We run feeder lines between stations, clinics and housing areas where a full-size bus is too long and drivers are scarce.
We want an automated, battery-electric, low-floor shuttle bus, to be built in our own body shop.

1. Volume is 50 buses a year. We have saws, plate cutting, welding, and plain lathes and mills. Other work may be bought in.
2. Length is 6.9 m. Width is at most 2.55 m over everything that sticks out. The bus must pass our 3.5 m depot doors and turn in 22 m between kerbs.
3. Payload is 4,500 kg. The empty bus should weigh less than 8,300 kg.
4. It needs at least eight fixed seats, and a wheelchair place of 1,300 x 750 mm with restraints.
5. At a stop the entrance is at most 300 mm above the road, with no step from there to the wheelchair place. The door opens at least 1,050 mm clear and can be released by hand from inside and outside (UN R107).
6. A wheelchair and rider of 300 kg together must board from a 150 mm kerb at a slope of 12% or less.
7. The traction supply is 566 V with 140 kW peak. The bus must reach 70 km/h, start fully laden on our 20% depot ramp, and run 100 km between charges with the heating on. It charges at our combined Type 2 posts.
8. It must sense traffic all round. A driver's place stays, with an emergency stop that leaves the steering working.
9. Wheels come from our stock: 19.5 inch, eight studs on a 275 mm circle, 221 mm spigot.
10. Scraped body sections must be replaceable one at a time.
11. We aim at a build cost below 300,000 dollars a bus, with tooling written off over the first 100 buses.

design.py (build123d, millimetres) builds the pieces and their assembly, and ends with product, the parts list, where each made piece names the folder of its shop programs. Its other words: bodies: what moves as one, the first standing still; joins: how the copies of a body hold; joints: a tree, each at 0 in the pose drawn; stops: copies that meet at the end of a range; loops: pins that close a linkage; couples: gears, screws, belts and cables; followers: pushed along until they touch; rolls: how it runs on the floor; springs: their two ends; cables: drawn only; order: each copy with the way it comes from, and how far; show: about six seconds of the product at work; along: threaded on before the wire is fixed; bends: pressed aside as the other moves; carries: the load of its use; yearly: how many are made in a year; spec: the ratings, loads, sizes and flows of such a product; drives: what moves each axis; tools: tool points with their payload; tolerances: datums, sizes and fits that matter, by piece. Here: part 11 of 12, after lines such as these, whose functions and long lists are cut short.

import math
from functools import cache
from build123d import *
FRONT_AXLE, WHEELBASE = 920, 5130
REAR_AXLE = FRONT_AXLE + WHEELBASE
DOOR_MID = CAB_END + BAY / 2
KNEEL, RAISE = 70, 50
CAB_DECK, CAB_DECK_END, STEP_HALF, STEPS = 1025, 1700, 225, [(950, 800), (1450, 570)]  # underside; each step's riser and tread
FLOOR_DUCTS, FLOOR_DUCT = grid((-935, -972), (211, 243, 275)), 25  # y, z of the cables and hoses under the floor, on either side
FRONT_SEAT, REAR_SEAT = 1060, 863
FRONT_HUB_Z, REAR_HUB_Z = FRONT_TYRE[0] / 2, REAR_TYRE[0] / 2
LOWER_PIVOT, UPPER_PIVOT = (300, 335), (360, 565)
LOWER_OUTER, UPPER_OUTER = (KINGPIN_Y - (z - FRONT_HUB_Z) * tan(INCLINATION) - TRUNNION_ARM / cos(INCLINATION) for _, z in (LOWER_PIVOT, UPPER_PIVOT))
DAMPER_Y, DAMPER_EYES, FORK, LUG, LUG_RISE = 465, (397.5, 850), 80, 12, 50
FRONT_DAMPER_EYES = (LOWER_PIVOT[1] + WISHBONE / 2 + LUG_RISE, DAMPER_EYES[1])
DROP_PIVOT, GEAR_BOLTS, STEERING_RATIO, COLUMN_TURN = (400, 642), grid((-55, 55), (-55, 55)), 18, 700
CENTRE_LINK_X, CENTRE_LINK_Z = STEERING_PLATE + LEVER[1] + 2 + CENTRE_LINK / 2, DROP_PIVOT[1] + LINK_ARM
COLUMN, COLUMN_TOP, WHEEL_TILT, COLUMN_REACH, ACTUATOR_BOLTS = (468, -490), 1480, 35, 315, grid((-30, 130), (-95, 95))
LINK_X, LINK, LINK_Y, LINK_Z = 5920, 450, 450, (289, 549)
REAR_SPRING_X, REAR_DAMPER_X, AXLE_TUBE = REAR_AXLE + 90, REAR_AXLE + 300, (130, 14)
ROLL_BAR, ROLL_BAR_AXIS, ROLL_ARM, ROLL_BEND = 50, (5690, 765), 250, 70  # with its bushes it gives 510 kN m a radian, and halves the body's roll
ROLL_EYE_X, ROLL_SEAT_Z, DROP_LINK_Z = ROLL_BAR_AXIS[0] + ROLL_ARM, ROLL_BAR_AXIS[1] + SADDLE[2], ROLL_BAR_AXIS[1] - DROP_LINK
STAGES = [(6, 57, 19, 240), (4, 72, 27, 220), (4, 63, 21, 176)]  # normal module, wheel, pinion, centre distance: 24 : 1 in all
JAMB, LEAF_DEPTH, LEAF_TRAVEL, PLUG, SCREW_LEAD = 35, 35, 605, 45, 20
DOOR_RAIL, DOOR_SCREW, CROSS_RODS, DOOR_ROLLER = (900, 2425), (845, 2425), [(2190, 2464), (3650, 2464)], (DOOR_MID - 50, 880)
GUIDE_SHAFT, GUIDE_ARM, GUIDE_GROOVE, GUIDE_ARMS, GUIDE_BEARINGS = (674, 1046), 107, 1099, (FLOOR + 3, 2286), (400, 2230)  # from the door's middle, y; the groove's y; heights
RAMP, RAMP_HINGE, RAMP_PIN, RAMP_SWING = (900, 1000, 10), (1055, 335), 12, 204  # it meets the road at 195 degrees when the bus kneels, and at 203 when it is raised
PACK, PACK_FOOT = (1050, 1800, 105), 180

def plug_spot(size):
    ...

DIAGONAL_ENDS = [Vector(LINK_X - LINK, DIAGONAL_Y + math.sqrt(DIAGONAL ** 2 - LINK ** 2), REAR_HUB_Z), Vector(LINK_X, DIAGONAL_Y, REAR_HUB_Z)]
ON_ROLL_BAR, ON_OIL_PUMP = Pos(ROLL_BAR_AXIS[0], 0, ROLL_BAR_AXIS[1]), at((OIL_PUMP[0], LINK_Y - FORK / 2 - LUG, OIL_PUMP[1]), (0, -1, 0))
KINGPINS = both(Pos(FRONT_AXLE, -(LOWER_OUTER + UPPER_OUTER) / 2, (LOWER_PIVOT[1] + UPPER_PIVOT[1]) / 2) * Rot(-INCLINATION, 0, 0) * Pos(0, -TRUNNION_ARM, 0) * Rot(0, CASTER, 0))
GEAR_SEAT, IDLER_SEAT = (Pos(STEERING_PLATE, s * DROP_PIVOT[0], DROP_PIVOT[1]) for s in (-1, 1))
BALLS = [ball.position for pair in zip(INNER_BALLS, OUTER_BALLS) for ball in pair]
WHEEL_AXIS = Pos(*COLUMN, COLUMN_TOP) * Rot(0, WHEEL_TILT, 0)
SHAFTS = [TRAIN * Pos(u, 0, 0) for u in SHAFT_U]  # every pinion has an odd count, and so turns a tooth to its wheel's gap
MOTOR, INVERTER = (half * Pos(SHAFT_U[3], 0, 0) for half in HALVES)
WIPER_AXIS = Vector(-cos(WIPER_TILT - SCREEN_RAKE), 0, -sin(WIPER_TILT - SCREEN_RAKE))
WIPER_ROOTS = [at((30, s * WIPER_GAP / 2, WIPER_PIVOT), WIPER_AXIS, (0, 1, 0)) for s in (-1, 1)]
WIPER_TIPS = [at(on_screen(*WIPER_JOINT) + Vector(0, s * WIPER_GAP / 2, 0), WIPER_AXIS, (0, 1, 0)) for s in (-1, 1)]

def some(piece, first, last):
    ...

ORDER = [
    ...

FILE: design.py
    {"put": ["Fork bolt-14"], "path": [[0, 148, 0], [0, 0, -180]]},
    {"put": ["Fork bolt-15"], "path": [[0, -148, 0], [10, 0, 0]]},
    {"put": ["Fork bolt-16"], "path": [[0, -385, 0], [0, 0, -180]]},
    {"put": ["Pivot nut-25"], "path": [[0, -28, 0], [10, 0, 0]]},
    {"put": ["Pivot nut-26"], "path": [[0, -28, 0], [10, 0, 0]]},
    {"put": ["Pivot nut-27"], "path": [[0, 28, 0], [10, 0, 0]]},
    {"put": ["Pivot nut-28"], "path": [[0, 28, 0], [10, 0, 0]]},
    {"put": ["Pivot nut-29", "Pivot nut-30"], "from": [0, -1, 0], "travel": 40},
    {"put": ["Pivot nut-31", "Pivot nut-32"], "from": [0, 1, 0], "travel": 40},
    {"put": ["Rear caliper-1"], "path": [[-110, 0, 0], [0, -600, 0]]},
    {"put": ["Rear caliper-2"], "path": [[-110, 0, 0], [0, 600, 0]]},
    {"put": ["Screw M16x40-41"], "path": [[0, 128, 0], [40, 0, 0]]},
    {"put": ["Screw M16x40-42"], "path": [[0, 60, 0], [0, 0, -300]]},
    {"put": ["Screw M16x40-43"], "path": [[0, 59, 0], [636, 0, 0], [0, 0, -110]]},
    {"put": ["Screw M16x40-44"], "path": [[0, 60, 0], [0, 0, -300]]},
    {"put": ["Screw M16x40-45"], "path": [[0, -60, 0], [0, 0, -300]]},
    {"put": ["Screw M16x40-46"], "path": [[0, -128, 0], [40, 0, 0]]},
    {"put": ["Screw M16x40-47"], "path": [[0, -60, 0], [0, 0, -300]]},
    {"put": ["Screw M16x40-48"], "path": [[0, -59, 0], [636, 0, 0], [0, 0, -110]]},
    {"put": ["Service battery-1"], "path": [[0, 0, 254], [0, 200, 0], [1100, 0, 0]]},
    {"put": ["Service battery-2"], "path": [[0, 0, 254], [0, -480, 0], [1100, 0, 0]]},
    {"put": ["Distribution box-1"], "path": [[0, 0, 174], [-4270, 0, 0]]},
    {"put": ["Compressor-1"], "path": [[0, 0, 180], [-4270, 0, 0]]},
    {"put": ["Steering pump-1"], "path": [[0, 0, 224], [10, 0, 0]]},
    {"put": ["Air dryer-1"], "path": [[0, 0, 304], [-4190, 0, 0]]},
    {"put": ["Charger-1"], "path": [[0, 0, 30], [10, 0, 0]]},
    {"group": "stop controller", "steps": [
        {"put": ["Controller base-1"]},
        {"put": some("Board standoff", 1, 4), "from": [0, 0, 1], "travel": 20},
        {"put": ["Stop board-1"], "from": [0, 0, 1], "travel": 20},
        {"put": some("Board screw", 1, 4), "from": [0, 0, 1], "travel": 20},
    ]},
    {"put": ["@stop controller"], "path": [[0, -90, 0], [320, 0, 0]]},
    {"put": ["Converter-1"], "from": [1, 0, 0], "travel": 220},
    {"put": ["Charge inlet-1"], "from": [1, 0, 0], "travel": 110},
    {"put": ["Heat pump-1"], "path": [[-3600, 0, 0], [0, 0, -700], [0, 10, 0]]},
    {"put": ["Radiator-2"], "path": [[0, -135, 0], [-2051, 0, 0], [0, 10, 0]]},
    {"put": ["Radiator-1"], "path": [[0, 135, 0], [-2051, 0, 0], [0, -10, 0]]},
    {"put": ["Computer-1"], "from": [-1, 0, 0], "travel": 4330},
    {"put": ["Air tank-1"], "from": [-1, 0, 0], "travel": 4410},
    {"put": ["Air tank-2"], "from": [-1, 0, 0], "travel": 4410},
    {"put": ["Controller cover-1"], "path": [[0, 0, 52], [0, -75, 0], [320, 0, 0]]},
    {"put": ["Equipment bolt-1"], "path": [[0, 0, 70], [-30, 0, 0]]},
    {"put": ["Equipment bolt-2"], "path": [[0, 0, 150], [-30, 0, 0]]},
    {"put": ["Equipment bolt-3"], "path": [[0, 0, 25], [0, -40, 0]]},
    {"put": ["Equipment bolt-4"], "path": [[0, 0, 25], [0, -260, 0]]},
    {"put": ["Equipment bolt-5"], "path": [[0, 0, 150], [-30, 0, 0]]},
    {"put": ["Equipment bolt-6"], "path": [[0, 0, 70], [-30, 0, 0]]},
    {"put": ["Equipment bolt-7"], "path": [[0, 0, 25], [0, 260, 0]]},
    {"put": ["Equipment bolt-8"], "path": [[0, 0, 25], [0, 40, 0]]},
    {"put": ["Equipment bolt-9"], "path": [[0, 0, 150], [-30, 0, 0]]},
    {"put": ["Equipment bolt-10"], "path": [[0, 0, 150], [-30, 0, 0]]},
    {"put": ["Equipment bolt-11"], "path": [[0, 0, 364], [0, -10, 0]]},
    {"put": ["Equipment bolt-12"], "path": [[0, 0, 364], [0, -10, 0]]},
    {"put": ["Equipment bolt-13"], "path": [[0, 0, 364], [0, 300, 0]]},
    {"put": ["Equipment bolt-14"], "path": [[0, 0, 150], [-30, 0, 0]]},
    {"put": ["Equipment bolt-15"], "path": [[0, 0, 364], [0, 300, 0]]},
    {"put": ["Equipment bolt-16"], "path": [[0, 0, 150], [-520, 0, 0]]},
    {"put": ["Equipment bolt-17"], "path": [[0, 0, 25], [0, -40, 0]]},
    {"put": ["Equipment bolt-18"], "path": [[0, 0, 25], [0, -300, 0]]},
    {"put": ["Equipment bolt-21"], "path": [[0, 0, 25], [0, 260, 0]]},
    {"put": ["Equipment bolt-22"], "path": [[0, 0, 25], [0, 40, 0]]},
    {"put": ["Equipment bolt-25"], "path": [[0, 0, 150], [-30, 0, 0]]},
    {"put": ["Equipment bolt-26"], "path": [[0, 0, 150], [-30, 0, 0]]},
    {"put": ["Equipment bolt-27"], "path": [[0, 0, 364], [0, 10, 0]]},
    {"put": ["Equipment bolt-28"], "path": [[0, 0, 364], [0, 10, 0]]},
    {"put": ["Equipment bolt-29"], "path": [[0, 0, 150], [-30, 0, 0]]},
    {"put": ["Equipment bolt-30"], "path": [[0, 0, 150], [-30, 0, 0]]},
    {"put": ["Equipment bolt-31"], "path": [[0, 0, 25], [220, 0, 0]]},
    {"put": ["Equipment bolt-32"], "path": [[0, 0, 25], [220, 0, 0]]},
    {"put": ["Equipment bolt-35"], "path": [[0, 0, 25], [330, 0, 0]]},
    {"put": ["Equipment bolt-36"], "path": [[0, 0, 25], [330, 0, 0]]},
    {"put": ["Equipment bolt-46"], "path": [[0, 0, 25], [-3840, 0, 0]]},
    {"put": ["Equipment bolt-48"], "path": [[0, 0, 528], [0, 10, 0]]},
    {"put": ["Equipment bolt-51"], "path": [[0, 0, 25], [-4410, 0, 0]]},
    {"put": ["Equipment bolt-52"], "path": [[0, 0, 25], [-4410, 0, 0]]},
    {"put": ["Equipment bolt-55"], "path": [[0, 0, 25.3], [80, 0, 0]]},
    {"put": ["Equipment bolt-56"], "path": [[0, 0, 25], [-4410, 0, 0]]},
    {"put": some("Hatch screw", 19, 22), "from": [1, 0, 0], "travel": 90},
    {"put": ["Equipment bolt-19", "Equipment bolt-37", "Equipment bolt-38", "Equipment bolt-41", "Equipment bolt-42", "Equipment bolt-47", "Equipment bolt-53", "Equipment bolt-65", "Equipment bolt-66"], "from": [0, 0, 1], "travel": 590},
    {"put": ["Equipment bolt-54"], "path": [[0, 0, 25.3], [0, 1320, 0]]},
    {"put": ["Equipment bolt-50"], "path": [[0, 0, 25.3], [0, 1100, 0]]},
    {"put": ["Equipment bolt-49"], "path": [[0, 0, 25.3], [0, 1260, 0]]},
    {"put": ["Equipment bolt-45"], "path": [[0, 0, 25.3], [-150, 0, 0]]},
    {"put": ["Equipment bolt-34"], "path": [[0, 0, 25.3], [0, 320, 0]]},
    {"put": ["Equipment bolt-33"], "path": [[0, 0, 25.3], [0, 1020, 0]]},
    {"put": ["Equipment bolt-24"], "path": [[0, 0, 25.3], [0, 30, 0]]},
    {"put": ["Equipment bolt-23"], "path": [[0, 0, 25.3], [0, 250, 0]]},
    {"put": ["Equipment bolt-20"], "path": [[0, 0, 25.3], [0, 30, 0]]},
    {"put": ["Equipment bolt-44"], "path": [[0, 0, 25.3], [100, 0, 0]]},
    {"put": ["Equipment bolt-43"], "path": [[0, 0, 25.3], [100, 0, 0]]},
    {"put": ["Equipment bolt-40"], "path": [[0, 0, 25.3], [100, 0, 0]]},
    {"put": ["Equipment bolt-39"], "path": [[0, 0, 25.3], [100, 0, 0]]},
    {"put": ["Pedal unit-1"], "path": [[0, 0, 150], [-10, 0, 0]]},
    {"put": ["Column actuator-1", "Actuator rotor-1"], "path": [[0, 0, 150], [-10, 0, 0]]},
    {"put": ["Bolt M8x25-37"], "path": [[0, 0, 70], [0, -30, 0]]},
    {"put": ["Bolt M8x25-38"], "path": [[0, 0, 34.3], [190, 0, 0]]},
    {"put": ["Bolt M8x25-39"], "path": [[0, 0, 70], [0, -30, 0]]},
    {"put": ["Bolt M8x25-40"], "path": [[0, 0, 34.3], [30, 0, 0]]},
    {"put": ["Side console-1", "Stop button-1"], "path": [[0, 70, 0], [0, 0, 10]]},
    {"put": ["Driver seat-1"], "path": [[0, 0, 574], [0, -750, 0]]},
    {"put": ["Column housing-1", "Column shaft-1", "Steering wheel-1"], "path": [[0, 0, 440], [-400, 0, 0]]},
    {"put": ["Console-1"], "path": [[0, 0, 123], [-330, 0, 0]]},
    {"put": ["Bolt M8x25-1"], "path": [[0, 0, 29], [0, -390, 0]]},
    {"put": ["Bolt M8x25-2"], "path": [[0, 0, 118], [-80, 0, 0]]},
    {"put": ["Bolt M8x25-21"], "path": [[0, 0, 34.3], [0, 768, 0], [0, 0, 10]]},
    {"put": ["Bolt M8x25-22"], "path": [[0, 0, 34.3], [0, 628, 0], [0, 0, 10]]},
    {"put": ["Bolt M8x25-23"], "path": [[0, 0, 34.3], [2355, 0, 0], [0, 0, 10]]},
    {"put": ["Bolt M8x25-24"], "path": [[0, 0, 34.3], [2350, 0, 0], [0, 0, 10]]},
    {"put": ["Bolt M8x25-25"], "path": [[0, 0, 70], [0, 550, 0]]},
    {"put": ["Bolt M8x25-26"], "path": [[0, 0, 70], [0, 30, 0]]},
    {"put": ["Bolt M8x25-29"], "path": [[0, 0, 70], [0, 210, 0]]},
    {"put": ["Bolt M8x25-30"], "path": [[0, 0, 70], [0, 30, 0]]},
    {"put": ["Bolt M8x25-27", "Bolt M8x25-28"], "from": [0, 0, 1], "travel": 760},
    {"put": ["Bolt M8x25-32"], "path": [[0, 0, 150], [0, -440, 0]]},
    {"put": ["Bolt M8x25-31"], "path": [[0, 0, 150], [0, -260, 0]]},
    {"put": some("Bolt M8x25", 34, 36), "from": [0, 0, 1], "travel": 600},
    {"put": ["Bolt M8x25-33"], "path": [[0, 0, 70], [0, 110, 0]]},
    {"put": ["Nut M8-2"], "path": [[0, 0, -149], [0, -140, 0]]},
    {"put": ["Nut M8-4"], "path": [[0, 0, -164], [0, -10, 0]]},
    {"put": ["Nut M8-13"], "path": [[0, 0, -45], [0, -10, 0]]},
    {"put": ["Nut M8-14"], "path": [[0, 0, -194], [0, -10, 0]]},
    {"put": ["Nut M8-15"], "path": [[0, 0, -45], [0, -10, 0]]},
    {"put": ["Nut M8-16"], "path": [[0, 0, -30], [0, 10, 0]]},
    {"put": ["Nut M8-1", "Nut M8-3", *some("Nut M8", 6, 9), "Nut M8-11"], "from": [0, 0, -1], "travel": 590},
    {"put": ["Nut M8-12"], "path": [[0, 0, -30], [0, 10, 0]]},
    {"put": ["Nut M8-10"], "path": [[0, 0, -30], [0, 10, 0]]},
    {"put": ["Nut M8-5"], "path": [[0, 0, -30], [0, -10, 0]]},
    {"put": ["Nut M8-20"], "from": [0, 0, -1], "travel": 590},
    {"put": ["Nut M8-19"], "path": [[0, 0, -30], [0, -10, 0]]},
    {"put": ["Nut M8-18"], "path": [[0, 0, -30], [0, 10, 0]]},
    {"put": ["Nut M8-17"], "path": [[0, 0, -30], [0, 10, 0]]},
    {"put": ["Front floor-1"], "path": [[0, 0, 31.5], [540, 0, 0], [0, 10, 0]]},
    {"put": ["Middle floor-1"], "path": [[0, 0, 31.5], [-600, 0, 0], [0, 10, 0]]},
    {"put": ["Rear floor-1"], "path": [[0, 0, 1247], [0, 10, 0]]},
    {"put": ["Ramp tray-1"], "path": [[0, 0, 1080], [0, 10, 0]]},
    {"put": some("Tie down", 1, 4), "path": [[0, 0, 1080], [0, 300, 0]]},
    {"put": some("Screw M12x45", 43, 46), "from": [0, 0, 1], "travel": 130},
    {"put": ["Emergency release-2"], "from": [0, -1, 0], "travel": 80},
    {"put": ["Release nut-2"], "from": [0, 1, 0], "travel": 80},
    {"put": ["Door drive base-1", "Outer door track-1", "Inner door track-1", "Door carriage-1", "Front hanger-1", "Door motor-1", "Door screw-1", "Rear hanger-1"], "path": [[0, -294, 0], [-1750, 0, 0]]},
    {"put": ["Equipment bolt-67"], "path": [[0, 0, -1068], [0, 10, 0]]},
    {"put": ["Equipment bolt-68"], "path": [[0, 0, -1068], [0, 10, 0]]},
    {"put": ["Equipment bolt-69"], "path": [[0, 0, -1073], [0, 10, 0]]},
    {"put": ["Equipment bolt-70"], "path": [[0, 0, -1073], [0, 10, 0]]},
    {"put": ["Equipment bolt-71"], "path": [[0, 0, -1068], [0, 10, 0]]},
    {"put": ["Equipment bolt-72"], "path": [[0, 0, -1068], [0, 10, 0]]},
    {"group": "pole 1", "steps": [
        {"put": ["Door pole-1"]},
        {"put": ["Pole flange-1"], "from": [0, 1, 0], "travel": 60},
        {"put": ["Pole flange-2"], "from": [0, 0, 1], "travel": 20},
    ]},
    {"put": ["@pole 1"], "path": [[0, -866, 0], [0, 0, 20]]},
    {"group": "pole 2", "steps": [
        {"put": ["Door pole-2"]},
        {"put": ["Pole flange-3"], "from": [0, 1, 0], "travel": 60},
        {"put": ["Pole flange-4"], "from": [0, 0, 1], "travel": 20},
    ]},
    {"put": ["@pole 2"], "path": [[0, -866, 0], [0, 0, 20]]},
    {"group": "pole 3", "steps": [
        {"put": ["Aisle pole-1"]},
        {"put": ["Pole flange-5"], "from": [0, -1, 0], "travel": 600},
        {"put": ["Pole flange-6"], "from": [0, 0, 1], "travel": 20},
    ]},
    {"put": ["@pole 3"], "path": [[0, 598, 0], [0, 0, 20]]},
    {"group": "pole 4", "steps": [
        {"put": ["Aisle pole-2"]},
        {"put": ["Pole flange-7"], "from": [0, -1, 0], "travel": 600},
        {"put": ["Pole flange-8"], "from": [0, 0, 1], "travel": 20},
    ]},
    {"put": ["@pole 4"], "path": [[0, 70, 0], [-651, 0, 0], [0, 0, 2490]]},
    {"put": ["Tapping screw-15"], "path": [[0, 0, 30], [0, 10, 0]]},
    {"put": ["Tapping screw-16"], "path": [[0, 0, 30], [0, 10, 0]]},
    {"put": ["Tapping screw-17"], "path": [[0, 0, 30], [0, 10, 0]]},
    {"put": ["Tapping screw-18"], "path": [[0, 0, 30], [0, 10, 0]]},
    {"put": ["Screw M5x12-15"], "path": [[0, 0, -21], [0, 10, 0]]},
    {"put": ["Screw M5x12-16"], "path": [[0, 0, -21], [0, 10, 0]]},
    {"put": ["Screw M5x12-17"], "path": [[0, 0, -21], [0, 10, 0]]},
    {"put": ["Screw M5x12-18"], "path": [[0, 0, -21], [0, 10, 0]]},
    {"put": ["Screw M5x12-19"], "path": [[0, 0, -21], [0, -10, 0]]},
    {"put": ["Screw M5x12-20"], "path": [[0, 0, -21], [0, -10, 0]]},
    {"put": ["Screw M5x12-21"], "path": [[0, 0, -21], [0, -10, 0]]},
    {"put": ["Screw M5x12-22"], "path": [[0, 0, -21], [0, -10, 0]]},
    {"put": some("Tapping screw", 19, 21), "from": [0, 0, 1], "travel": 40},
    {"put": ["Tapping screw-22"], "path": [[0, 0, 800], [0, 10, 0]]},
    {"put": ["Ceiling panel-2"], "path": [[0, 0, -320], [-3040, 0, 0]]},
    {"put": ["Ceiling panel-1"], "path": [[0, 0, -400], [-1540, 0, 0]]},
    {"put": ["Bulkhead half-1"], "path": [[0, 525, 0], [0, 0, 1810]]},
    {"put": ["Bulkhead half-2"], "path": [[-16, 0, 0], [0, -525, 0], [0, 0, 20]]},
    {"put": ["Ceiling duct-2"], "path": [[0, 0, -400], [-3680, 0, 0]]},
    {"put": ["Ceiling duct-1"], "path": [[0, 800, 0], [0, 0, -792], [-3680, 0, 0]]},
    {"put": ["Air duct-1"], "path": [[-98, 0, 0], [0, 0, 10]]},
    {"group": "ramp", "steps": [
        {"put": ["Ramp-1"]},
        {"put": ["Ramp knuckle-1", "Ramp knuckle-2"], "from": [0, 1, 0], "travel": 40},
    ]},
    {"put": ["@ramp"], "from": [0, 1, 0], "travel": 1030},
    {"put": ["Air duct-2"], "from": [-1, 0, 0], "travel": 3780},
    {"put": ["Ramp pin-1"], "path": [[-64, 0, 0], [0, 200, 0]]},
    {"put": ["Ramp pin-2"], "path": [[64, 0, 0], [0, 200, 0]]},
    {"put": ["Passenger seat-1", "Double seat support-1", "Passenger seat-2"], "path": [[0, 0, 893], [0, -540, 0]]},
    {"put": ["Passenger seat-3", "Double seat support-2", "Passenger seat-4"], "path": [[0, 0, 907], [0, -10, 0]]},
    {"put": ["Passenger seat-5", "Single seat support-1"], "path": [[0, 0, 906], [0, 10, 0]]},
    {"put": ["Wheelchair backrest-1"], "path": [[0, 0, 575], [0, 10, 0]]},
    {"put": ["Partition-1"], "path": [[0, -344, 0], [-982, 0, 0], [0, 790, 0]]},
    {"put": ["Tip up seat-1"], "path": [[777, 0, 0], [0, 10, 0]]},
    {"put": ["Passenger seat-6", "Bench support-1", *some("Passenger seat", 7, 9)], "from": [0, -1, 0], "travel": 1980},
    {"put": ["Bolt M10x25-9"], "path": [[0, 35.4, 0], [-2264, 0, 0], [0, -10, 0]]},
    {"put": ["Bolt M10x25-10"], "path": [[0, 1046, 0], [-2476, 0, 0], [0, 0, 340]]},
    {"put": ["Bolt M10x25-11"], "path": [[0, 70, 0], [-2360, 0, 0], [0, -10, 0]]},
    {"put": ["Bolt M10x25-12"], "path": [[0, 1046, 0], [-2572, 0, 0], [0, 0, 340]]},
    {"put": ["Bolt M10x25-13"], "path": [[0, 1040, 0], [0, 0, 2440]]},
    {"put": ["Bolt M10x25-14"], "path": [[0, 1040, 0], [0, 0, 2140]]},
    {"put": ["Bolt M10x25-15"], "path": [[0, 1032, 0], [0, 0, 10]]},
    {"put": ["Bolt M10x25-16"], "path": [[0, 1040, 0], [0, 0, 2140]]},
    {"put": ["Bolt M10x25-17"], "path": [[0, -800, 0], [0, 0, 10]]},
    {"put": ["Bolt M10x25-18"], "path": [[0, -1037, 0], [0, 0, 2140]]},
    {"put": ["Bolt M10x25-19"], "path": [[0, -1037, 0], [0, 0, 2440]]},
    {"put": ["Bolt M10x25-20"], "path": [[0, -1037, 0], [0, 0, 2140]]},
    {"put": ["Equipment bolt-73"], "path": [[0, 0, 25], [0, -50, 0]]},
    {"put": ["Equipment bolt-74"], "path": [[0, 0, 25], [0, -900, 0]]},
    {"put": ["Equipment bolt-75"], "path": [[0, 0, 25], [0, 50, 0]]},
    {"put": ["Equipment bolt-76"], "path": [[0, 0, 25], [0, -50, 0]]},
    {"put": ["Equipment bolt-77"], "path": [[0, 0, 25], [0, -900, 0]]},
    {"put": ["Equipment bolt-78"], "path": [[0, 0, 25], [0, 50, 0]]},
    {"put": ["Screw M12x45-36"], "path": [[0, 0, 56], [0, 100, 0]]},
    {"put": ["Screw M12x45-38"], "path": [[0, 0, 56], [0, 100, 0]]},
    {"put": ["Screw M12x45-39"], "path": [[0, 0, 1229], [-1550, 0, 0]]},
    {"put": ["Screw M12x45-40"], "path": [[0, 0, 1018], [-1550, 0, 0]]},
    {"put": ["Screw M12x45-41"], "path": [[0, 0, 1239], [0, 320, 0]]},
    {"put": some("Bolt M10x25", 25, 28), "from": [1, 0, 0], "travel": 150},
    {"put": ["Screw M12x45-35", "Screw M12x45-37", "Screw M12x45-42"], "from": [0, 0, 1], "travel": 2590},
    {"put": ["Rocker-1"], "from": [0, 1, 0], "travel": 20},
    {"put": ["Rocker-2"], "from": [0, -1, 0], "travel": 20},
    {"put": ["Door seal-1"], "from": [0, 1, 0], "travel": 60},
    {"put": ["Wiper motor-1", "Wiper spindle-1", "Wiper spindle-2"], "from": [0, -1, 0], "travel": 940},
    {"group": "front door", "steps": [
        {"put": ["Front leaf frame-1", "Leaf glass-1", "Wear strip-1", "Front leaf rubber-1"]},
        {"put": ["Guide bearing-1", "Front door guide-1", "Guide bearing-2"], "from": [-1, 0, 0], "travel": 150},
    ]},
    {"put": ["@front door"], "from": [0, 1, 0], "travel": 160},
    {"group": "rear door", "steps": [
        {"put": ["Rear leaf frame-1", "Leaf glass-2", "Wear strip-2", "Rear leaf rubber-1"]},
        {"put": ["Guide bearing-3", "Rear door guide-1", "Guide bearing-4"], "from": [1, 0, 0], "travel": 150},
    ]},
    {"put": ["@rear door"], "from": [0, 1, 0], "travel": 160},
    {"put": ["Bolt M8x25-3", "Bolt M8x25-4"], "from": [0, 0, 1], "travel": 40},
    {"put": ["Mirror monitor-1"], "path": [[60, 0, 0], [0, -260, 0]]},
    {"put": ["Mirror monitor-2"], "path": [[60, 0, 0], [0, 260, 0]]},
    {"put": ["Screw M5x12-11"], "path": [[20.59, -2.57, -3.24], [0, 170, 0]]},
    {"put": ["Screw M5x12-12"], "path": [[20.59, -2.57, -3.24], [0, 170, 0]]},
    {"put": ["Screw M5x12-13"], "path": [[20.59, 2.57, -3.24], [0, 50, 0]]},
    {"put": ["Screw M5x12-14"], "path": [[20.59, 2.57, -3.24], [0, 50, 0]]},
    {"put": ["Bolt M8x25-13"], "path": [[683, 0, 0], [0, 0, 1987], [0, -230, 0]]},
    {"put": ["Bolt M8x25-14"], "path": [[683, 0, 0], [0, 0, 969], [0, -30, 0]]},
    {"put": ["Bolt M8x25-15"], "path": [[683, 0, 0], [0, -10, 0]]},
    {"put": ["Bolt M8x25-16"], "path": [[683, 0, 0], [0, -30, 0]]},
    {"put": ["Bolt M8x25-17"], "path": [[-679, 0, 0], [0, 0, 1987], [0, -230, 0]]},
    {"put": ["Bolt M8x25-18"], "path": [[-679, 0, 0], [0, 0, 969], [0, -30, 0]]},
    {"put": ["Bolt M8x25-19"], "path": [[-679, 0, 0], [0, -10, 0]]},
    {"put": ["Bolt M8x25-20"], "path": [[-679, 0, 0], [0, -30, 0]]},
    {"put": some("Bolt M12x30", 19, 22), "from": [0, -1, 0], "travel": 280},
    {"put": ["Radar-11"], "from": [-1, 0, 0], "travel": 20},
    {"put": ["Radar-12"], "from": [1, 0, 0], "travel": 20},
    {"put": ["Screw M5x12-5"], "path": [[632, 0, 0], [0, 0, -10]]},
    {"put": ["Screw M5x12-6"], "path": [[-21, 0, 0], [0, 10, 0]]},
    {"group": "left lamp housing", "steps": [
        {"put": ["Left lamp housing-1"]},
        {"put": ["Left lamp cowl-1"], "from": [0, 0, 1], "travel": 200},
        {"put": ["Radar-7"], "from": [0, -1, 0], "travel": 170},
        {"put": ["Microphone-3"], "from": [-0.5524, -0.8336, 0], "travel": 80},
        {"put": ["Headlamp-1", "Headlamp-2"], "from": [-1, 0, 0], "travel": 120},
        {"put": ["Screw M5x12-7", "Screw M5x12-8"], "from": [1, 0, 0], "travel": 140},
    ]},
    {"put": ["@left lamp housing"], "from": [0, -1, 0], "travel": 250},
    {"group": "right lamp housing", "steps": [
        {"put": ["Right lamp housing-1"]},
        {"put": ["Right lamp cowl-1"], "from": [0, 0, 1], "travel": 200},
        {"put": ["Radar-8"], "from": [0, 1, 0], "travel": 170},
        {"put": ["Microphone-4"], "from": [-0.5524, 0.8336, 0], "travel": 80},
        {"put": ["Headlamp-3", "Headlamp-4"], "from": [-1, 0, 0], "travel": 120},
        {"put": ["Screw M5x12-9", "Screw M5x12-10"], "from": [1, 0, 0], "travel": 140},
    ]},
    {"put": ["@right lamp housing"], "from": [0, 1, 0], "travel": 250},
    {"put": ["Tapping screw-11"], "path": [[30, 0, 0], [0, 0, -10]]},
    {"put": ["Tapping screw-12"], "path": [[30, 0, 0], [0, 0, -10]]},
    {"put": ["Tapping screw-13"], "path": [[30, 0, 0], [0, 0, -10]]},
    {"put": ["Tapping screw-14"], "path": [[30, 0, 0], [0, 0, -10]]},
    {"put": ["Left spacer set-1"], "from": [0, -1, 0], "travel": 150},
    {"put": ["Right spacer set-1"], "from": [0, 1, 0], "travel": 150},
    {"put": ["Front absorber-1"], "from": [-1, 0, 0], "travel": 300},
    {"put": ["Sealing foam-1"], "in_place": "poured"},
    {"put": ["Body bead-1"], "in_place": "poured"},
    {"put": ["Pane bead-1"], "in_place": "poured"},
    {"put": ["Pane bead-2"], "in_place": "poured"},
    {"put": ["Pane bead-3"], "in_place": "poured"},
    {"put": ["Rear absorber-1"], "from": [0, 0, -1], "travel": 340},
    {"group": "front sensor bar", "steps": [
        {"put": ["Sensor carrier-1"]},
        {"put": ["Radar-1"], "from": [-0.9627, -0.2707, 0], "travel": 180},
        {"put": ["Radar-2"], "from": [-0.9627, 0.2707, 0], "travel": 180},
        {"group": "middle hood", "steps": [
            {"put": ["Middle hood-1"]},
            {"put": ["Lidar post-1"], "from": [0, 0, -1], "travel": 130},
            {"put": ["Long lidar-1"], "from": [-0.996, 0.0889, 0], "travel": 130},
            {"put": ["Screw M5x20-4"], "from": [0.996, -0.0889, 0], "travel": 70},
            {"put": ["Short lidar-1"], "from": [-1, 0, 0], "travel": 90},
            {"put": ["Camera-1"], "from": [-0.9958, -0.0911, 0], "travel": 110},
            {"put": ["Screw M5x12-1"], "from": [1, 0, 0], "travel": 110},
        ]},
        {"put": ["@middle hood"], "from": [0, 0, 1], "travel": 20},
        {"put": ["Left hood cheek-1"], "from": [0, 0, 1], "travel": 170},
        {"put": ["Right hood cheek-1"], "from": [0, 0, 1], "travel": 160},
        {"group": "left corner pod", "steps": [
            {"put": ["Left corner pod-1"]},
            {"put": ["Lidar post-2"], "from": [0, 0, -1], "travel": 130},
            {"put": ["Long lidar-2"], "from": [-0.6947, -0.7193, 0], "travel": 300},
            {"put": ["Screw M5x20-5"], "from": [0.6947, 0.7193, 0], "travel": 170},
            {"put": ["Camera-3"], "from": [-0.6947, -0.7193, 0], "travel": 250},
        ]},
        {"put": ["@left corner pod"], "from": [0, 0, 1], "travel": 170},
        {"group": "right corner pod", "steps": [
            {"put": ["Right corner pod-1"]},
            {"put": ["Lidar post-3"], "from": [0, 0, -1], "travel": 130},
            {"put": ["Long lidar-3"], "from": [-0.6947, 0.7193, 0], "travel": 300},
            {"put": ["Screw M5x20-6"], "from": [0.6947, -0.7193, 0], "travel": 170},
            {"put": ["Camera-4"], "from": [-0.6947, 0.7193, 0], "travel": 250},
        ]},
        {"put": ["@right corner pod"], "from": [0, 0, 1], "travel": 160},
        {"put": some("Tapping screw", 1, 10), "from": [0, 0, -1], "travel": 40},
        {"put": some("Screw M5x20", 8, 13), "from": [0, 0, -1], "travel": 40},
        {"put": ["Hood lid-1"], "from": [0, 0, 1], "travel": 70},
    ]},
    {"put": ["@front sensor bar"], "from": [0, 0, 1], "travel": 230},
    {"put": ["Bolt M10x25-21"], "path": [[0, 0, -70], [0, 1310, 0]]},
    {"put": ["Bolt M10x25-22"], "path": [[0, 0, -70], [0, 1010, 0]]},
    {"put": ["Bolt M10x25-23"], "path": [[0, 0, -70], [0, 1610, 0]]},
    {"put": ["Bolt M10x25-24"], "path": [[0, 0, -70], [0, 710, 0]]},
    {"put": ["Windscreen-1"], "from": [-1, 0, 0], "travel": 450},
    {"put": ["Saloon pane-1", "Saloon pane-2"], "from": [0, -1, 0], "travel": 60},
    {"put": ["Saloon pane-3"], "from": [0, 1, 0], "travel": 60},
    {"put": ["Left quarter pane-1"], "from": [0, -1, 0], "travel": 60},
    {"put": ["Right quarter pane-1"], "from": [0, 1, 0], "travel": 60},
    {"put": ["Left cab pane-1", "Left vent frame-1", "Left vent pane-1"], "from": [0, -1, 0], "travel": 240},
    {"put": ["Right cab pane-1", "Right vent frame-1", "Right vent pane-1"], "from": [0, 1, 0], "travel": 240},
    {"put": ["Left pillar pane-1"], "from": [0, -1, 0], "travel": 100},
    {"put": ["Right pillar pane-1"], "from": [0, 1, 0], "travel": 100},
    {"group": "left camera bay", "steps": [
        {"put": ["Left camera bay-1"]},
        {"put": ["Side camera-3"], "from": [0, -1, 0], "travel": 50},
    ]},
    {"put": ["@left camera bay"], "from": [0, -1, 0], "travel": 60},
    {"group": "right camera bay", "steps": [
        {"put": ["Right camera bay-1"]},
        {"put": ["Side camera-4"], "from": [0, 1, 0], "travel": 50},
    ]},
    {"put": ["@right camera bay"], "from": [0, 1, 0], "travel": 60},
    {"group": "left side hatch", "steps": [
        {"put": ["Left side hatch-1"]},
        {"put": ["Radar-9"], "from": [0, 1, -0.0093], "travel": 20},
    ]},
    {"put": ["@left side hatch"], "from": [0, -1, 0], "travel": 60},
    {"group": "right side hatch", "steps": [
        {"put": ["Right side hatch-1"]},
        {"put": ["Radar-10"], "from": [0, -1, -0.0093], "travel": 20},
    ]},
    {"put": ["@right side hatch"], "from": [0, 1, 0], "travel": 60},
    {"put": ["Hatch screw-1", "Hatch screw-3"], "from": [0, -1, 0], "travel": 40},
    {"put": ["Hatch screw-4"], "from": [0, -0.9998, 0.022], "travel": 30},
    {"put": ["Hatch screw-2"], "from": [0, -0.9998, 0.022], "travel": 30},
    {"put": ["Hatch screw-5", "Hatch screw-7"], "from": [0, 1, 0], "travel": 40},
    {"put": ["Hatch screw-8"], "from": [0, 0.9998, 0.022], "travel": 30},
    {"put": ["Hatch screw-6"], "from": [0, 0.9998, 0.022], "travel": 30},
    {"put": ["Side panel-1", "Side panel-2"], "from": [0, -1, 0], "travel": 40},
    {"put": ["Side panel-3"], "from": [0, 1, 0], "travel": 40},
    {"put": ["Left fender-1"], "from": [0, -1, 0], "travel": 220},
    {"group": "right fender", "steps": [
        {"put": ["Right fender-1"]},
        {"put": ["Emergency release-1"], "from": [0, 0.9997, -0.026], "travel": 80},
        {"put": ["Release nut-1"], "from": [0, -0.9997, 0.026], "travel": 80},
    ]},
    {"put": ["@right fender"], "from": [0, 1, 0], "travel": 220},
    {"put": ["Left pillar foot-1"], "from": [0, -1, 0], "travel": 300},
    {"put": ["Right pillar foot-1"], "from": [0, 1, 0], "travel": 300},
    {"put": ["Left pillar cover-1"], "from": [0, -1, 0], "travel": 340},
    {"put": ["Right pillar cover-1"], "from": [0, 1, 0], "travel": 340},
    {"put": ["Left quarter panel-1"], "from": [0, -1, 0], "travel": 70},
    {"put": ["Right quarter panel-1"], "from": [0, 1, 0], "travel": 70},
    {"put": ["Tail cap-1"], "from": [1, 0, 0], "travel": 330},
    {"put": ["Rear bumper-1"], "from": [1, 0, 0], "travel": 380},
    {"put": ["Bolt M8x25-41", "Bolt M8x25-42"], "from": [0.9993, 0, 0.0384], "travel": 60},
    {"put": ["Nose panel-1"], "from": [-0.9703, 0, -0.2419], "travel": 260},
    {"group": "front bumper", "steps": [
        {"put": ["Front bumper-1"]},
        {"put": ["Bumper stud-1", "Bumper stud-2"], "from": [1, 0, 0], "travel": 240},
    ]},
    {"put": ["@front bumper"], "from": [-1, 0, 0], "travel": 240},
    {"put": ["Nut M8-22"], "path": [[400, 0, 0], [0, 1360, 0]]},
    {"put": ["Nut M8-21"], "path": [[400, 0, 0], [0, 960, 0]]},
    {"put": ["Left louvre panel-1"], "from": [0, -1, 0], "travel": 60},
    {"put": ["Right louvre panel-1"], "from": [0, 1, 0], "travel": 60},
    {"put": ["Cove-1", "Cove-2"], "from": [0, 0, 1], "travel": 530},
    {"put": ["Left front cove-1"], "from": [0, 0, 1], "travel": 530},
    {"put": ["Right front cove-1"], "from": [0, 0, 1], "travel": 530},

    {"put": ["Left rear cove-1"], "from": [0, 0, 1], "travel": 530},
    {"put": ["Right rear cove-1"], "from": [0, 0, 1], "travel": 530},
    {"put": ["Rear roof-1"], "from": [0, 0, 1], "travel": 530},
    {"group": "rear bar", "steps": [
        {"put": ["Rear bar middle-1"]},
        {"put": ["Long lidar-4"], "from": [1, 0, 0], "travel": 100},
        {"put": ["Short lidar-2"], "from": [1, 0, 0], "travel": 70},
        {"put": ["Camera-2"], "from": [1, 0, 0], "travel": 80},
        {"put": ["Screw M5x12-2"], "from": [-1, 0, 0], "travel": 140},
    ]},
    {"put": ["@rear bar"], "from": [0, 0, 1], "travel": 220},
    {"put": ["Lidar cooler-1"], "path": [[-420, 0, 0], [0, 0, 200]]},
    {"put": ["Screw M5x20-7"], "path": [[-420, 0, 0], [0, 0, 200]]},
    {"put": ["Roof panel-1", "Roof panel-2", "Rear roof panel-1"], "from": [0, 0, 1], "travel": 190},
    {"put": ["Corner absorber set-1"], "path": [[68, 0, 0], [0, 0, -310]]},
    {"put": ["Left cab fairing-1"], "from": [0, 0, 1], "travel": 540},
    {"put": ["Right cab fairing-1"], "from": [0, 0, 1], "travel": 540},
    {"put": ["Cab roof-1"], "from": [-0.134, 0, 0.991], "travel": 250},
    {"put": ["Spoiler spacer-1"], "from": [0, 0, 1], "travel": 180},
    {"put": ["Left spoiler-1"], "from": [0, 0, 1], "travel": 580},
    {"put": ["Right spoiler-1"], "from": [0, 0, 1], "travel": 580},
    {"put": ["Roof light bead-1", "Roof light bead-2"], "from": [0, 0, 1], "travel": 260},
    {"put": ["Roof light-1", "Roof light-2"], "from": [0, 0, 1], "travel": 260},
    {"put": ["Left bumper corner-1"], "from": [0, -1, 0], "travel": 270},
    {"put": ["Right bumper corner-1"], "from": [0, 1, 0], "travel": 270},
    {"group": "tail hatch", "steps": [
        {"put": ["Tail hatch-1"]},
        {"put": some("Hatch rail", 1, 4), "from": [-0.9986, 0, -0.0523], "travel": 60},
    ]},
    {"put": ["@tail hatch"], "from": [0.9986, 0, 0.0523], "travel": 160},
    {"put": ["Tail lamp-1", "Tail lamp-2"], "from": [0.9986, 0, 0.0523], "travel": 40},
    {"put": ["Fog lamp-1"], "from": [-0.933, -0.36, 0], "travel": 220},
    {"put": ["Fog lamp-2"], "from": [-0.933, 0.36, 0], "travel": 220},
    {"put": ["Marker lamp-1"], "from": [-0.6757, -0.7246, 0.1354], "travel": 440},
    {"put": ["Marker lamp-2"], "from": [-0.6757, 0.7246, 0.1354], "travel": 450},
    {"put": ["Side marker-1", *some("Side reflector", 1, 3)], "from": [0, -1, 0], "travel": 40},
    {"put": ["Side marker-2", *some("Side reflector", 4, 6)], "from": [0, 1, 0], "travel": 40},
    {"put": ["Towing cap-1"], "from": [-1, 0, 0], "travel": 50},
    {"put": some("Hatch screw", 9, 18), "from": [0.9986, 0, 0.0523], "travel": 120},
    {"group": "left rear bar end", "steps": [
        {"put": ["Left rear bar end-1"]},
        {"put": ["Radar-3"], "from": [0.97, -0.04, -0.24], "travel": 80},
    ]},
    {"put": ["@left rear bar end"], "from": [0, 0, 1], "travel": 220},
    {"group": "right rear bar end", "steps": [
        {"put": ["Right rear bar end-1"]},
        {"put": ["Radar-4"], "from": [0.97, 0.04, -0.24], "travel": 80},
    ]},
    {"put": ["@right rear bar end"], "from": [0, 0, 1], "travel": 220},
    {"group": "left waist pod", "steps": [
        {"put": ["Left waist pod-1"]},
        {"put": ["Side camera-1"], "from": [0, -0.7507, -0.6606], "travel": 80},
        {"put": ["Radar-5"], "from": [0.9707, 0.2402, 0], "travel": 60},
        {"put": ["Microphone-1"], "from": [0, 0.1772, -0.9842], "travel": 50},
        {"put": ["Side indicator-1"], "from": [-0.769, -0.6392, 0], "travel": 230},
    ]},
    {"put": ["@left waist pod"], "from": [0, -1, 0], "travel": 220},
    {"group": "right waist pod", "steps": [
        {"put": ["Right waist pod-1"]},
        {"put": ["Side camera-2"], "from": [0, 0.7507, -0.6606], "travel": 80},
        {"put": ["Radar-6"], "from": [0.9707, -0.2402, 0], "travel": 60},
        {"put": ["Microphone-2"], "from": [0, -0.1772, -0.9842], "travel": 50},
        {"put": ["Side indicator-2"], "from": [-0.769, 0.6392, 0], "travel": 230},
    ]},
    {"put": ["@right waist pod"], "from": [0, 1, 0], "travel": 220},
    {"group": "left mirror arm", "steps": [
        {"put": ["Left mirror arm-1"]},
        {"put": ["Camera-5"], "from": [0.9077, -0.2432, -0.342], "travel": 70},
    ]},
    {"put": ["@left mirror arm"], "from": [0, -0.5812, -0.8137], "travel": 450},
    {"group": "right mirror arm", "steps": [
        {"put": ["Right mirror arm-1"]},
        {"put": ["Camera-6"], "from": [0.9077, 0.2432, -0.342], "travel": 70},
    ]},
    {"put": ["@right mirror arm"], "from": [0, 0.5812, -0.8137], "travel": 450},
    {"group": "left lidar pod", "steps": [
        {"put": ["Left lidar pod-1"]},
        {"put": ["Short lidar-3"], "from": [0, -0.9848, 0.1736], "travel": 80},
        {"put": ["Screw M5x12-3"], "from": [0, 0.9848, -0.1736], "travel": 80},
    ]},
    {"put": ["@left lidar pod"], "from": [0, -0.9848, 0.1736], "travel": 100},
    {"group": "right lidar pod", "steps": [
        {"put": ["Right lidar pod-1"]},
        {"put": ["Short lidar-4"], "from": [0, 0.9848, 0.1736], "travel": 80},
        {"put": ["Screw M5x12-4"], "from": [0, -0.9848, -0.1736], "travel": 80},
    ]},
    {"put": ["@right lidar pod"], "from": [0, 0.9848, 0.1736], "travel": 100},
    {"put": ["Rear bar cheek-1", "Rear bar cheek-2"], "from": [0, 0, 1], "travel": 220},
    {"put": ["Left waist fin-1"], "from": [0, -1, 0], "travel": 130},
    {"put": ["Right waist fin-1"], "from": [0, 1, 0], "travel": 130},
    {"put": ["Wiper arm-1", "Wiper blade-1", "Wiper arm-2", "Wiper rubber-1"], "from": [-0.9703, 0, -0.2419], "travel": 380},
    {"put": some("Battery pack", 1, 3), "from": [0, 0, -1], "travel": 100},
    {"put": some("Bolt M12x30", 1, 18), "from": [0, 0, -1], "travel": 100},
    {"put": ["Rear rim-1", "Rear tyre-1"], "from": [0, -1, 0], "travel": 560},
    {"put": ["Rear rim-3", "Rear tyre-3"], "from": [0, 1, 0], "travel": 560},
    {"put": ["Front rim-1", "Front tyre-1"], "from": [0, -1, 0], "travel": 320},
    {"put": ["Front rim-2", "Front tyre-2"], "from": [0, 1, 0], "travel": 320},
    {"put": ["Rear rim-2", "Rear tyre-2"], "from": [0, -1, 0], "travel": 300},
    {"put": ["Rear rim-4", "Rear tyre-4"], "from": [0, 1, 0], "travel": 300},
    {"put": some("Wheel nut", 1, 8), "from": [0, -1, 0], "travel": 90},
    {"put": some("Wheel nut", 9, 16), "from": [0, 1, 0], "travel": 90},
    {"put": some("Wheel nut", 17, 24), "from": [0, -1, 0], "travel": 290},
    {"put": some("Wheel nut", 25, 32), "from": [0, 1, 0], "travel": 290},
    {"put": ["Cover post-1"], "from": [0, -1, 0], "travel": 210},
    {"put": ["Cover post-2"], "from": [0, 1, 0], "travel": 210},
    {"put": ["Wheel cover-1"], "from": [0, -1, 0], "travel": 60},
    {"put": ["Wheel cover-2"], "from": [0, 1, 0], "travel": 60},
    {"put": ["Wheel cover-3"], "from": [0, -1, 0], "travel": 60},
    {"put": ["Wheel cover-4"], "from": [0, 1, 0], "travel": 60},
    {"put": ["Cover bolt-1"], "from": [0, -1, 0], "travel": 50},
    {"put": ["Cover bolt-2"], "from": [0, 1, 0], "travel": 50},
    {"put": ["Cover bolt-3"], "from": [0, -1, 0], "travel": 50},
    {"put": ["Cover bolt-4"], "from": [0, 1, 0], "travel": 50},
]

X, Y, Z = [1, 0, 0], [0, 1, 0], [0, 0, 1]
SIDES = (("left", -1, 1), ("right", 1, 2))  # name, sign of y, number of the copy
LEAVES = (("front", -1), ("rear", 1))


def xyz(vector):
    return [round(c, 4) for c in vector]


def hinge(name, on, point, axis, **more):
    return {"name": name, "type": "hinge", "on": on, "moves": name, "at": xyz(point), "axis": xyz(axis), **more}


def slide(name, on, point, axis, **more):
    return {**hinge(name, on, point, axis, **more), "type": "slide"}


def pin(one, other, point, axis):
    return {"between": [one, other], "at": xyz(point), "axis": xyz(axis)}


def swing(length):
    """The angles of a link at which the body is raised, and at which it kneels."""
    return [round(math.degrees(math.asin(rise / length)), 1) for rise in (-RAISE, KNEEL)]


JOINTS, LOOPS = [], []
for side, s, k in SIDES:
    JOINTS += [
        hinge(f"{side} upper wishbone", "frame", (FRONT_AXLE, s * UPPER_PIVOT[0], UPPER_PIVOT[1]), (s, 0, 0), range=swing(UPPER_OUTER - UPPER_PIVOT[0])),
        hinge(f"{side} lower wishbone", "frame", (FRONT_AXLE, s * LOWER_PIVOT[0], LOWER_PIVOT[1]), (s, 0, 0)),
        hinge(f"{side} upright", f"{side} upper wishbone", (FRONT_AXLE, s * UPPER_OUTER, UPPER_PIVOT[1]), X),
        hinge(f"{side} knuckle", f"{side} upright", KINGPINS[k - 1].position, Plane(KINGPINS[k - 1]).z_dir),
        hinge(f"{side} front wheel", f"{side} knuckle", (FRONT_AXLE, s * FRONT_SEAT, FRONT_HUB_Z), (0, -1, 0)),
        {**hinge(f"{side} track rod", ("drop arm", "idler arm")[k - 1], BALLS[2 * k - 2], (BALLS[2 * k - 1] - BALLS[2 * k - 2]).normalized()), "type": "ball"},
    ]
    LOOPS += [pin(f"{side} lower wishbone", f"{side} upright", (FRONT_AXLE, s * LOWER_OUTER, LOWER_PIVOT[1]), X), {**pin(f"{side} track rod", f"{side} knuckle", BALLS[2 * k - 1], Z), "type": "ball"}]
    for end, x, y, eyes, axis, below in (("front", FRONT_AXLE, DAMPER_Y, FRONT_DAMPER_EYES, X, f"{side} lower wishbone"), ("rear", REAR_DAMPER_X, LINK_Y, DAMPER_EYES, Y, "axle")):
        JOINTS += [hinge(f"{side} {end} damper rod", "frame", (x, s * y, eyes[1]), axis), slide(f"{side} {end} damper tube", f"{side} {end} damper rod", (x, s * y, eyes[0]), Z)]
        LOOPS.append(pin(f"{side} {end} damper tube", below, (x, s * y, eyes[0]), axis))
    for which, z in zip(("lower", "upper"), LINK_Z):
        leads = (side, which) == ("left", "lower")
        JOINTS.append(hinge(f"{side} {which} link", "frame", (LINK_X - LINK, s * LINK_Y, z), (0, -1, 0), **({"range": swing(LINK)} if leads else {})))
        LOOPS += [] if leads else [pin(f"{side} {which} link", "axle", (LINK_X, s * LINK_Y, z), Y)]
JOINTS = [
    hinge("column", "frame", (*COLUMN, CAB_DECK), Z, range=[-COLUMN_TURN, COLUMN_TURN]),
    hinge("steering wheel", "frame", WHEEL_AXIS.position, Plane(WHEEL_AXIS).z_dir),
    hinge("drop arm", "frame", GEAR_SEAT.position, X),
    hinge("idler arm", "frame", IDLER_SEAT.position, X),
    hinge("centre link", "drop arm", (CENTRE_LINK_X, -DROP_PIVOT[0], CENTRE_LINK_Z), X),
    *JOINTS,
    hinge("axle", "left lower link", (LINK_X, -LINK_Y, LINK_Z[0]), Y),
    *(hinge(f"{side} rear wheel", "axle", (REAR_AXLE, s * REAR_SEAT, REAR_HUB_Z), (0, -1, 0)) for side, s, _ in SIDES),
    *(hinge(name, "axle", shaft.position, (0, -1, 0)) for name, shaft in zip(("differential", "final shaft", "middle shaft", "motor rotor"), SHAFTS)),
    {**hinge("diagonal rod", "frame", DIAGONAL_ENDS[0], (DIAGONAL_ENDS[1] - DIAGONAL_ENDS[0]).normalized()), "type": "ball"},
    hinge("roll bar", "frame", ON_ROLL_BAR.position, Y),
    *(hinge(f"{side} drop link", "roll bar", (ROLL_EYE_X, s * LINK_Y, ROLL_BAR_AXIS[1]), Y) for side, s, _ in SIDES),
    slide("door carriage", "frame", (CROSS_RODS[0][0], 870, CROSS_RODS[0][1]), Y, range=[0, PLUG + 0.3]),
    slide("front leaf", "door carriage", (DOOR_MID - 50, *DOOR_RAIL), (-1, 0, 0), range=[0, LEAF_TRAVEL]),
    slide("rear leaf", "door carriage", (DOOR_MID + 50, *DOOR_RAIL), X),
    hinge("door screw", "door carriage", (DOOR_MID, *DOOR_SCREW), X),
    *(hinge(f"{end} guide", "frame", (DOOR_MID + s * GUIDE_SHAFT[0], GUIDE_SHAFT[1], GUIDE_BEARINGS[0]), Z, range=sorted((0, -38 * s))) for end, s in LEAVES),
    # The attendant lifts the ramp by its hand hole with 130 N and lowers it by hand; it has no damper
    hinge("ramp", "frame", (DOOR_MID, *RAMP_HINGE), (-1, 0, 0), range=[0, RAMP_SWING], after={"front leaf": LEAF_TRAVEL}, holds_by="hand"),
    hinge("wiper arm", "frame", WIPER_ROOTS[0].position, -WIPER_AXIS, range=[0, 81]),
    hinge("wiper guide", "frame", WIPER_ROOTS[1].position, -WIPER_AXIS),
    hinge("wiper blade", "wiper arm", WIPER_TIPS[0].position, -WIPER_AXIS),
]
LOOPS += [pin("centre link", "idler arm", (CENTRE_LINK_X, DROP_PIVOT[0], CENTRE_LINK_Z), X), pin("wiper blade", "wiper guide", WIPER_TIPS[1].position, WIPER_AXIS)]
LOOPS += [{**pin("diagonal rod", "axle", DIAGONAL_ENDS[1], Z), "type": "ball"}]
LOOPS += [pin(f"{side} drop link", "axle", (ROLL_EYE_X, s * LINK_Y, DROP_LINK_Z), Y) for side, s, _ in SIDES]

COUPLES = [
    {"follows": "drop arm", "drive": "column", "ratio": -1 / STEERING_RATIO, "between": ["Drop arm-1", "Steering worm-1"], "unit": True},
    {"follows": "steering wheel", "drive": "column", "ratio": 1, "between": ["Steering wheel-1", "Column shaft-1"], "unit": True},
    {"follows": "differential", "drive": "left rear wheel", "ratio": 1, "between": ["Differential cage-1", "Side gear-1"], "unit": True},
    {"follows": "right rear wheel", "drive": "differential", "ratio": 1, "between": ["Side gear-2", "Differential cage-1"], "unit": True},
    {"follows": "final shaft", "drive": "differential", "ratio": -STAGES[0][1] / STAGES[0][2], "between": ["Final pinion shaft-1", "Ring gear-1"]},
    {"follows": "middle shaft", "drive": "final shaft", "ratio": -STAGES[1][1] / STAGES[1][2], "between": ["Middle pinion shaft-1", "Second wheel-1"]},
    {"follows": "motor rotor", "drive": "middle shaft", "ratio": -STAGES[2][1] / STAGES[2][2], "between": ["Motor shaft-1", "First wheel-1"]},
    {"follows": "door screw", "drive": "front leaf", "ratio": 360 / SCREW_LEAD, "between": ["Door screw-1", "Front hanger-1"], "unit": True},
    {"follows": "rear leaf", "drive": "door screw", "ratio": SCREW_LEAD / 360, "between": ["Rear hanger-1", "Door screw-1"], "unit": True},
]

# An air spring gives 35 kN at 8 bar and 44 kN at 10 bar; in front it stands 0.285 m from the wishbone's pivot, behind two act on links of 0.45 m
DRIVES = [
    {"joint": "left rear wheel", "by": ["Motor stator-1", "Motor rotor-1"], "rated": 5040, "peak": 12480, "speed": 3030, "brake": True},
    {"joint": "column", "by": ["Column actuator-1", "Actuator rotor-1"], "rated": 10, "peak": 10, "speed": 310},
    *({"joint": f"{side} upper wishbone", "by": [f"Spring plate-{k}", f"Spring piston-{k}"], "rated": 9970, "peak": 12500, "speed": 3} for side, _, k in SIDES),
    {"joint": "left lower link", "by": ["Spring plate-3", "Spring piston-3"], "rated": 31500, "peak": 39400, "speed": 2.5},
    {"joint": "front leaf", "by": ["Door motor-1", "Door screw-1"], "rated": 150, "peak": 300, "speed": 210, "brake": True},
    {"joint": "wiper arm", "by": ["Wiper motor-1", "Wiper spindle-1"], "rated": 40, "peak": 80, "speed": 125},
]


def cable(d, finish, *stops):
    """Runs through the corners and rounds them; a body's name says what carries the corners after it."""
    body, corners = "frame", []
    for stop in stops:
        if isinstance(stop, str):
            body = stop
        else:
            corners.append((body, Vector(stop)))
    through = []
    for k, (body, here) in enumerate(corners):
        legs = [(corners[n][1] - here, n - k) for n in (k - 1, k + 1) if 0 <= n < len(corners)]
        back = min(3.2 * d, *(leg.length * 0.48 for leg, _ in legs)) * (len(legs) - 1)
        through += [[body, [round(c, 1) for c in here + leg.normalized() * back], xyz(leg.normalized() * way)] for leg, way in legs]
    return {"d": d, "finish": finish, "through": through}


def plug(place, size, behind=22):
    """The last two corners of a lead into the back of a sensor or lamp."""
    return [(place * Pos(*plug_spot(size), -size[2] - gap)).position for gap in (behind, 0)]


def on_side(s, *corners):
    """Corners that are given on the left."""
    return [corner if isinstance(corner, str) else (tuple(corner)[0], -s * tuple(corner)[1], tuple(corner)[2]) for corner in corners]


def floor_duct(s, k, top):
    """From behind the last cross member, inside the rear wheel, and up through the rear deck to a height."""
    (y, z), (outer, row) = FLOOR_DUCTS[k], divmod(k, 3)
    x, level, inside, riser = 5530 - 30 * row, 880 + 40 * outer, 23 * row - 593, 5874 - 24 * outer
    return on_side(s, (x, y, z), (x, y, level), (x, inside, level), (riser, inside, level), (riser, inside, top))


def pack_branch(s, k, x):
    """From the side of a pack into a floor duct."""
    y, z = FLOOR_DUCTS[k]
    return on_side(s, (x, -PACK[1] / 2, z), (x + 30, y, z), (x + 200, y, z))


def under_steps(s, k, x):
    """From ahead of the first cross member up and inward, to where it passes under the cab's steps."""
    y, z = FLOOR_DUCTS[k]
    rise = 1500 + 25 * (k % 3)
    return on_side(s, (rise, y, z), (rise, y, 395 + 20 * (k // 3)), (x, -200, 395))


def over_motor(start, spot, end):
    """From the top of the inverter across the gear case, behind the deck's cross tube, and in through a gland of the motor's end shield."""
    outside = (MOTOR * Pos(*spot, 505)).position
    return ["axle", start, (*tuple(start)[:2], 825), (max(outside.X, tuple(start)[0]), outside.Y, 825), outside, (MOTOR * Pos(*spot, end)).position]


def on_inverter(u, y, lift=0):
    return (INVERTER * Pos(u, -110 - lift, y)).position


def inverter_loop(duct, top, reach, u, y, lift):
    """From a spot of the deck's middle duct out to the right, down, and back into the inverter; the loop opens and closes with the axle's travel."""
    over = on_inverter(u, y, lift)
    return [(*duct, top), (over.X, reach, top), "axle", (over.X, reach, over.Z), over, on_inverter(u, y)]


def brake_loop(y, z):
    """A hose hangs down behind the rear axle, with slack for its travel, and runs forward over it."""
    return [(6450, y, 780), (6450, y, z), "axle", (5960, y, z)]


def strap(stud, end):
    return cable(6, EARTH, Vector(stud) + (0, 0, 22), (*stud[:2], end[2]), end)
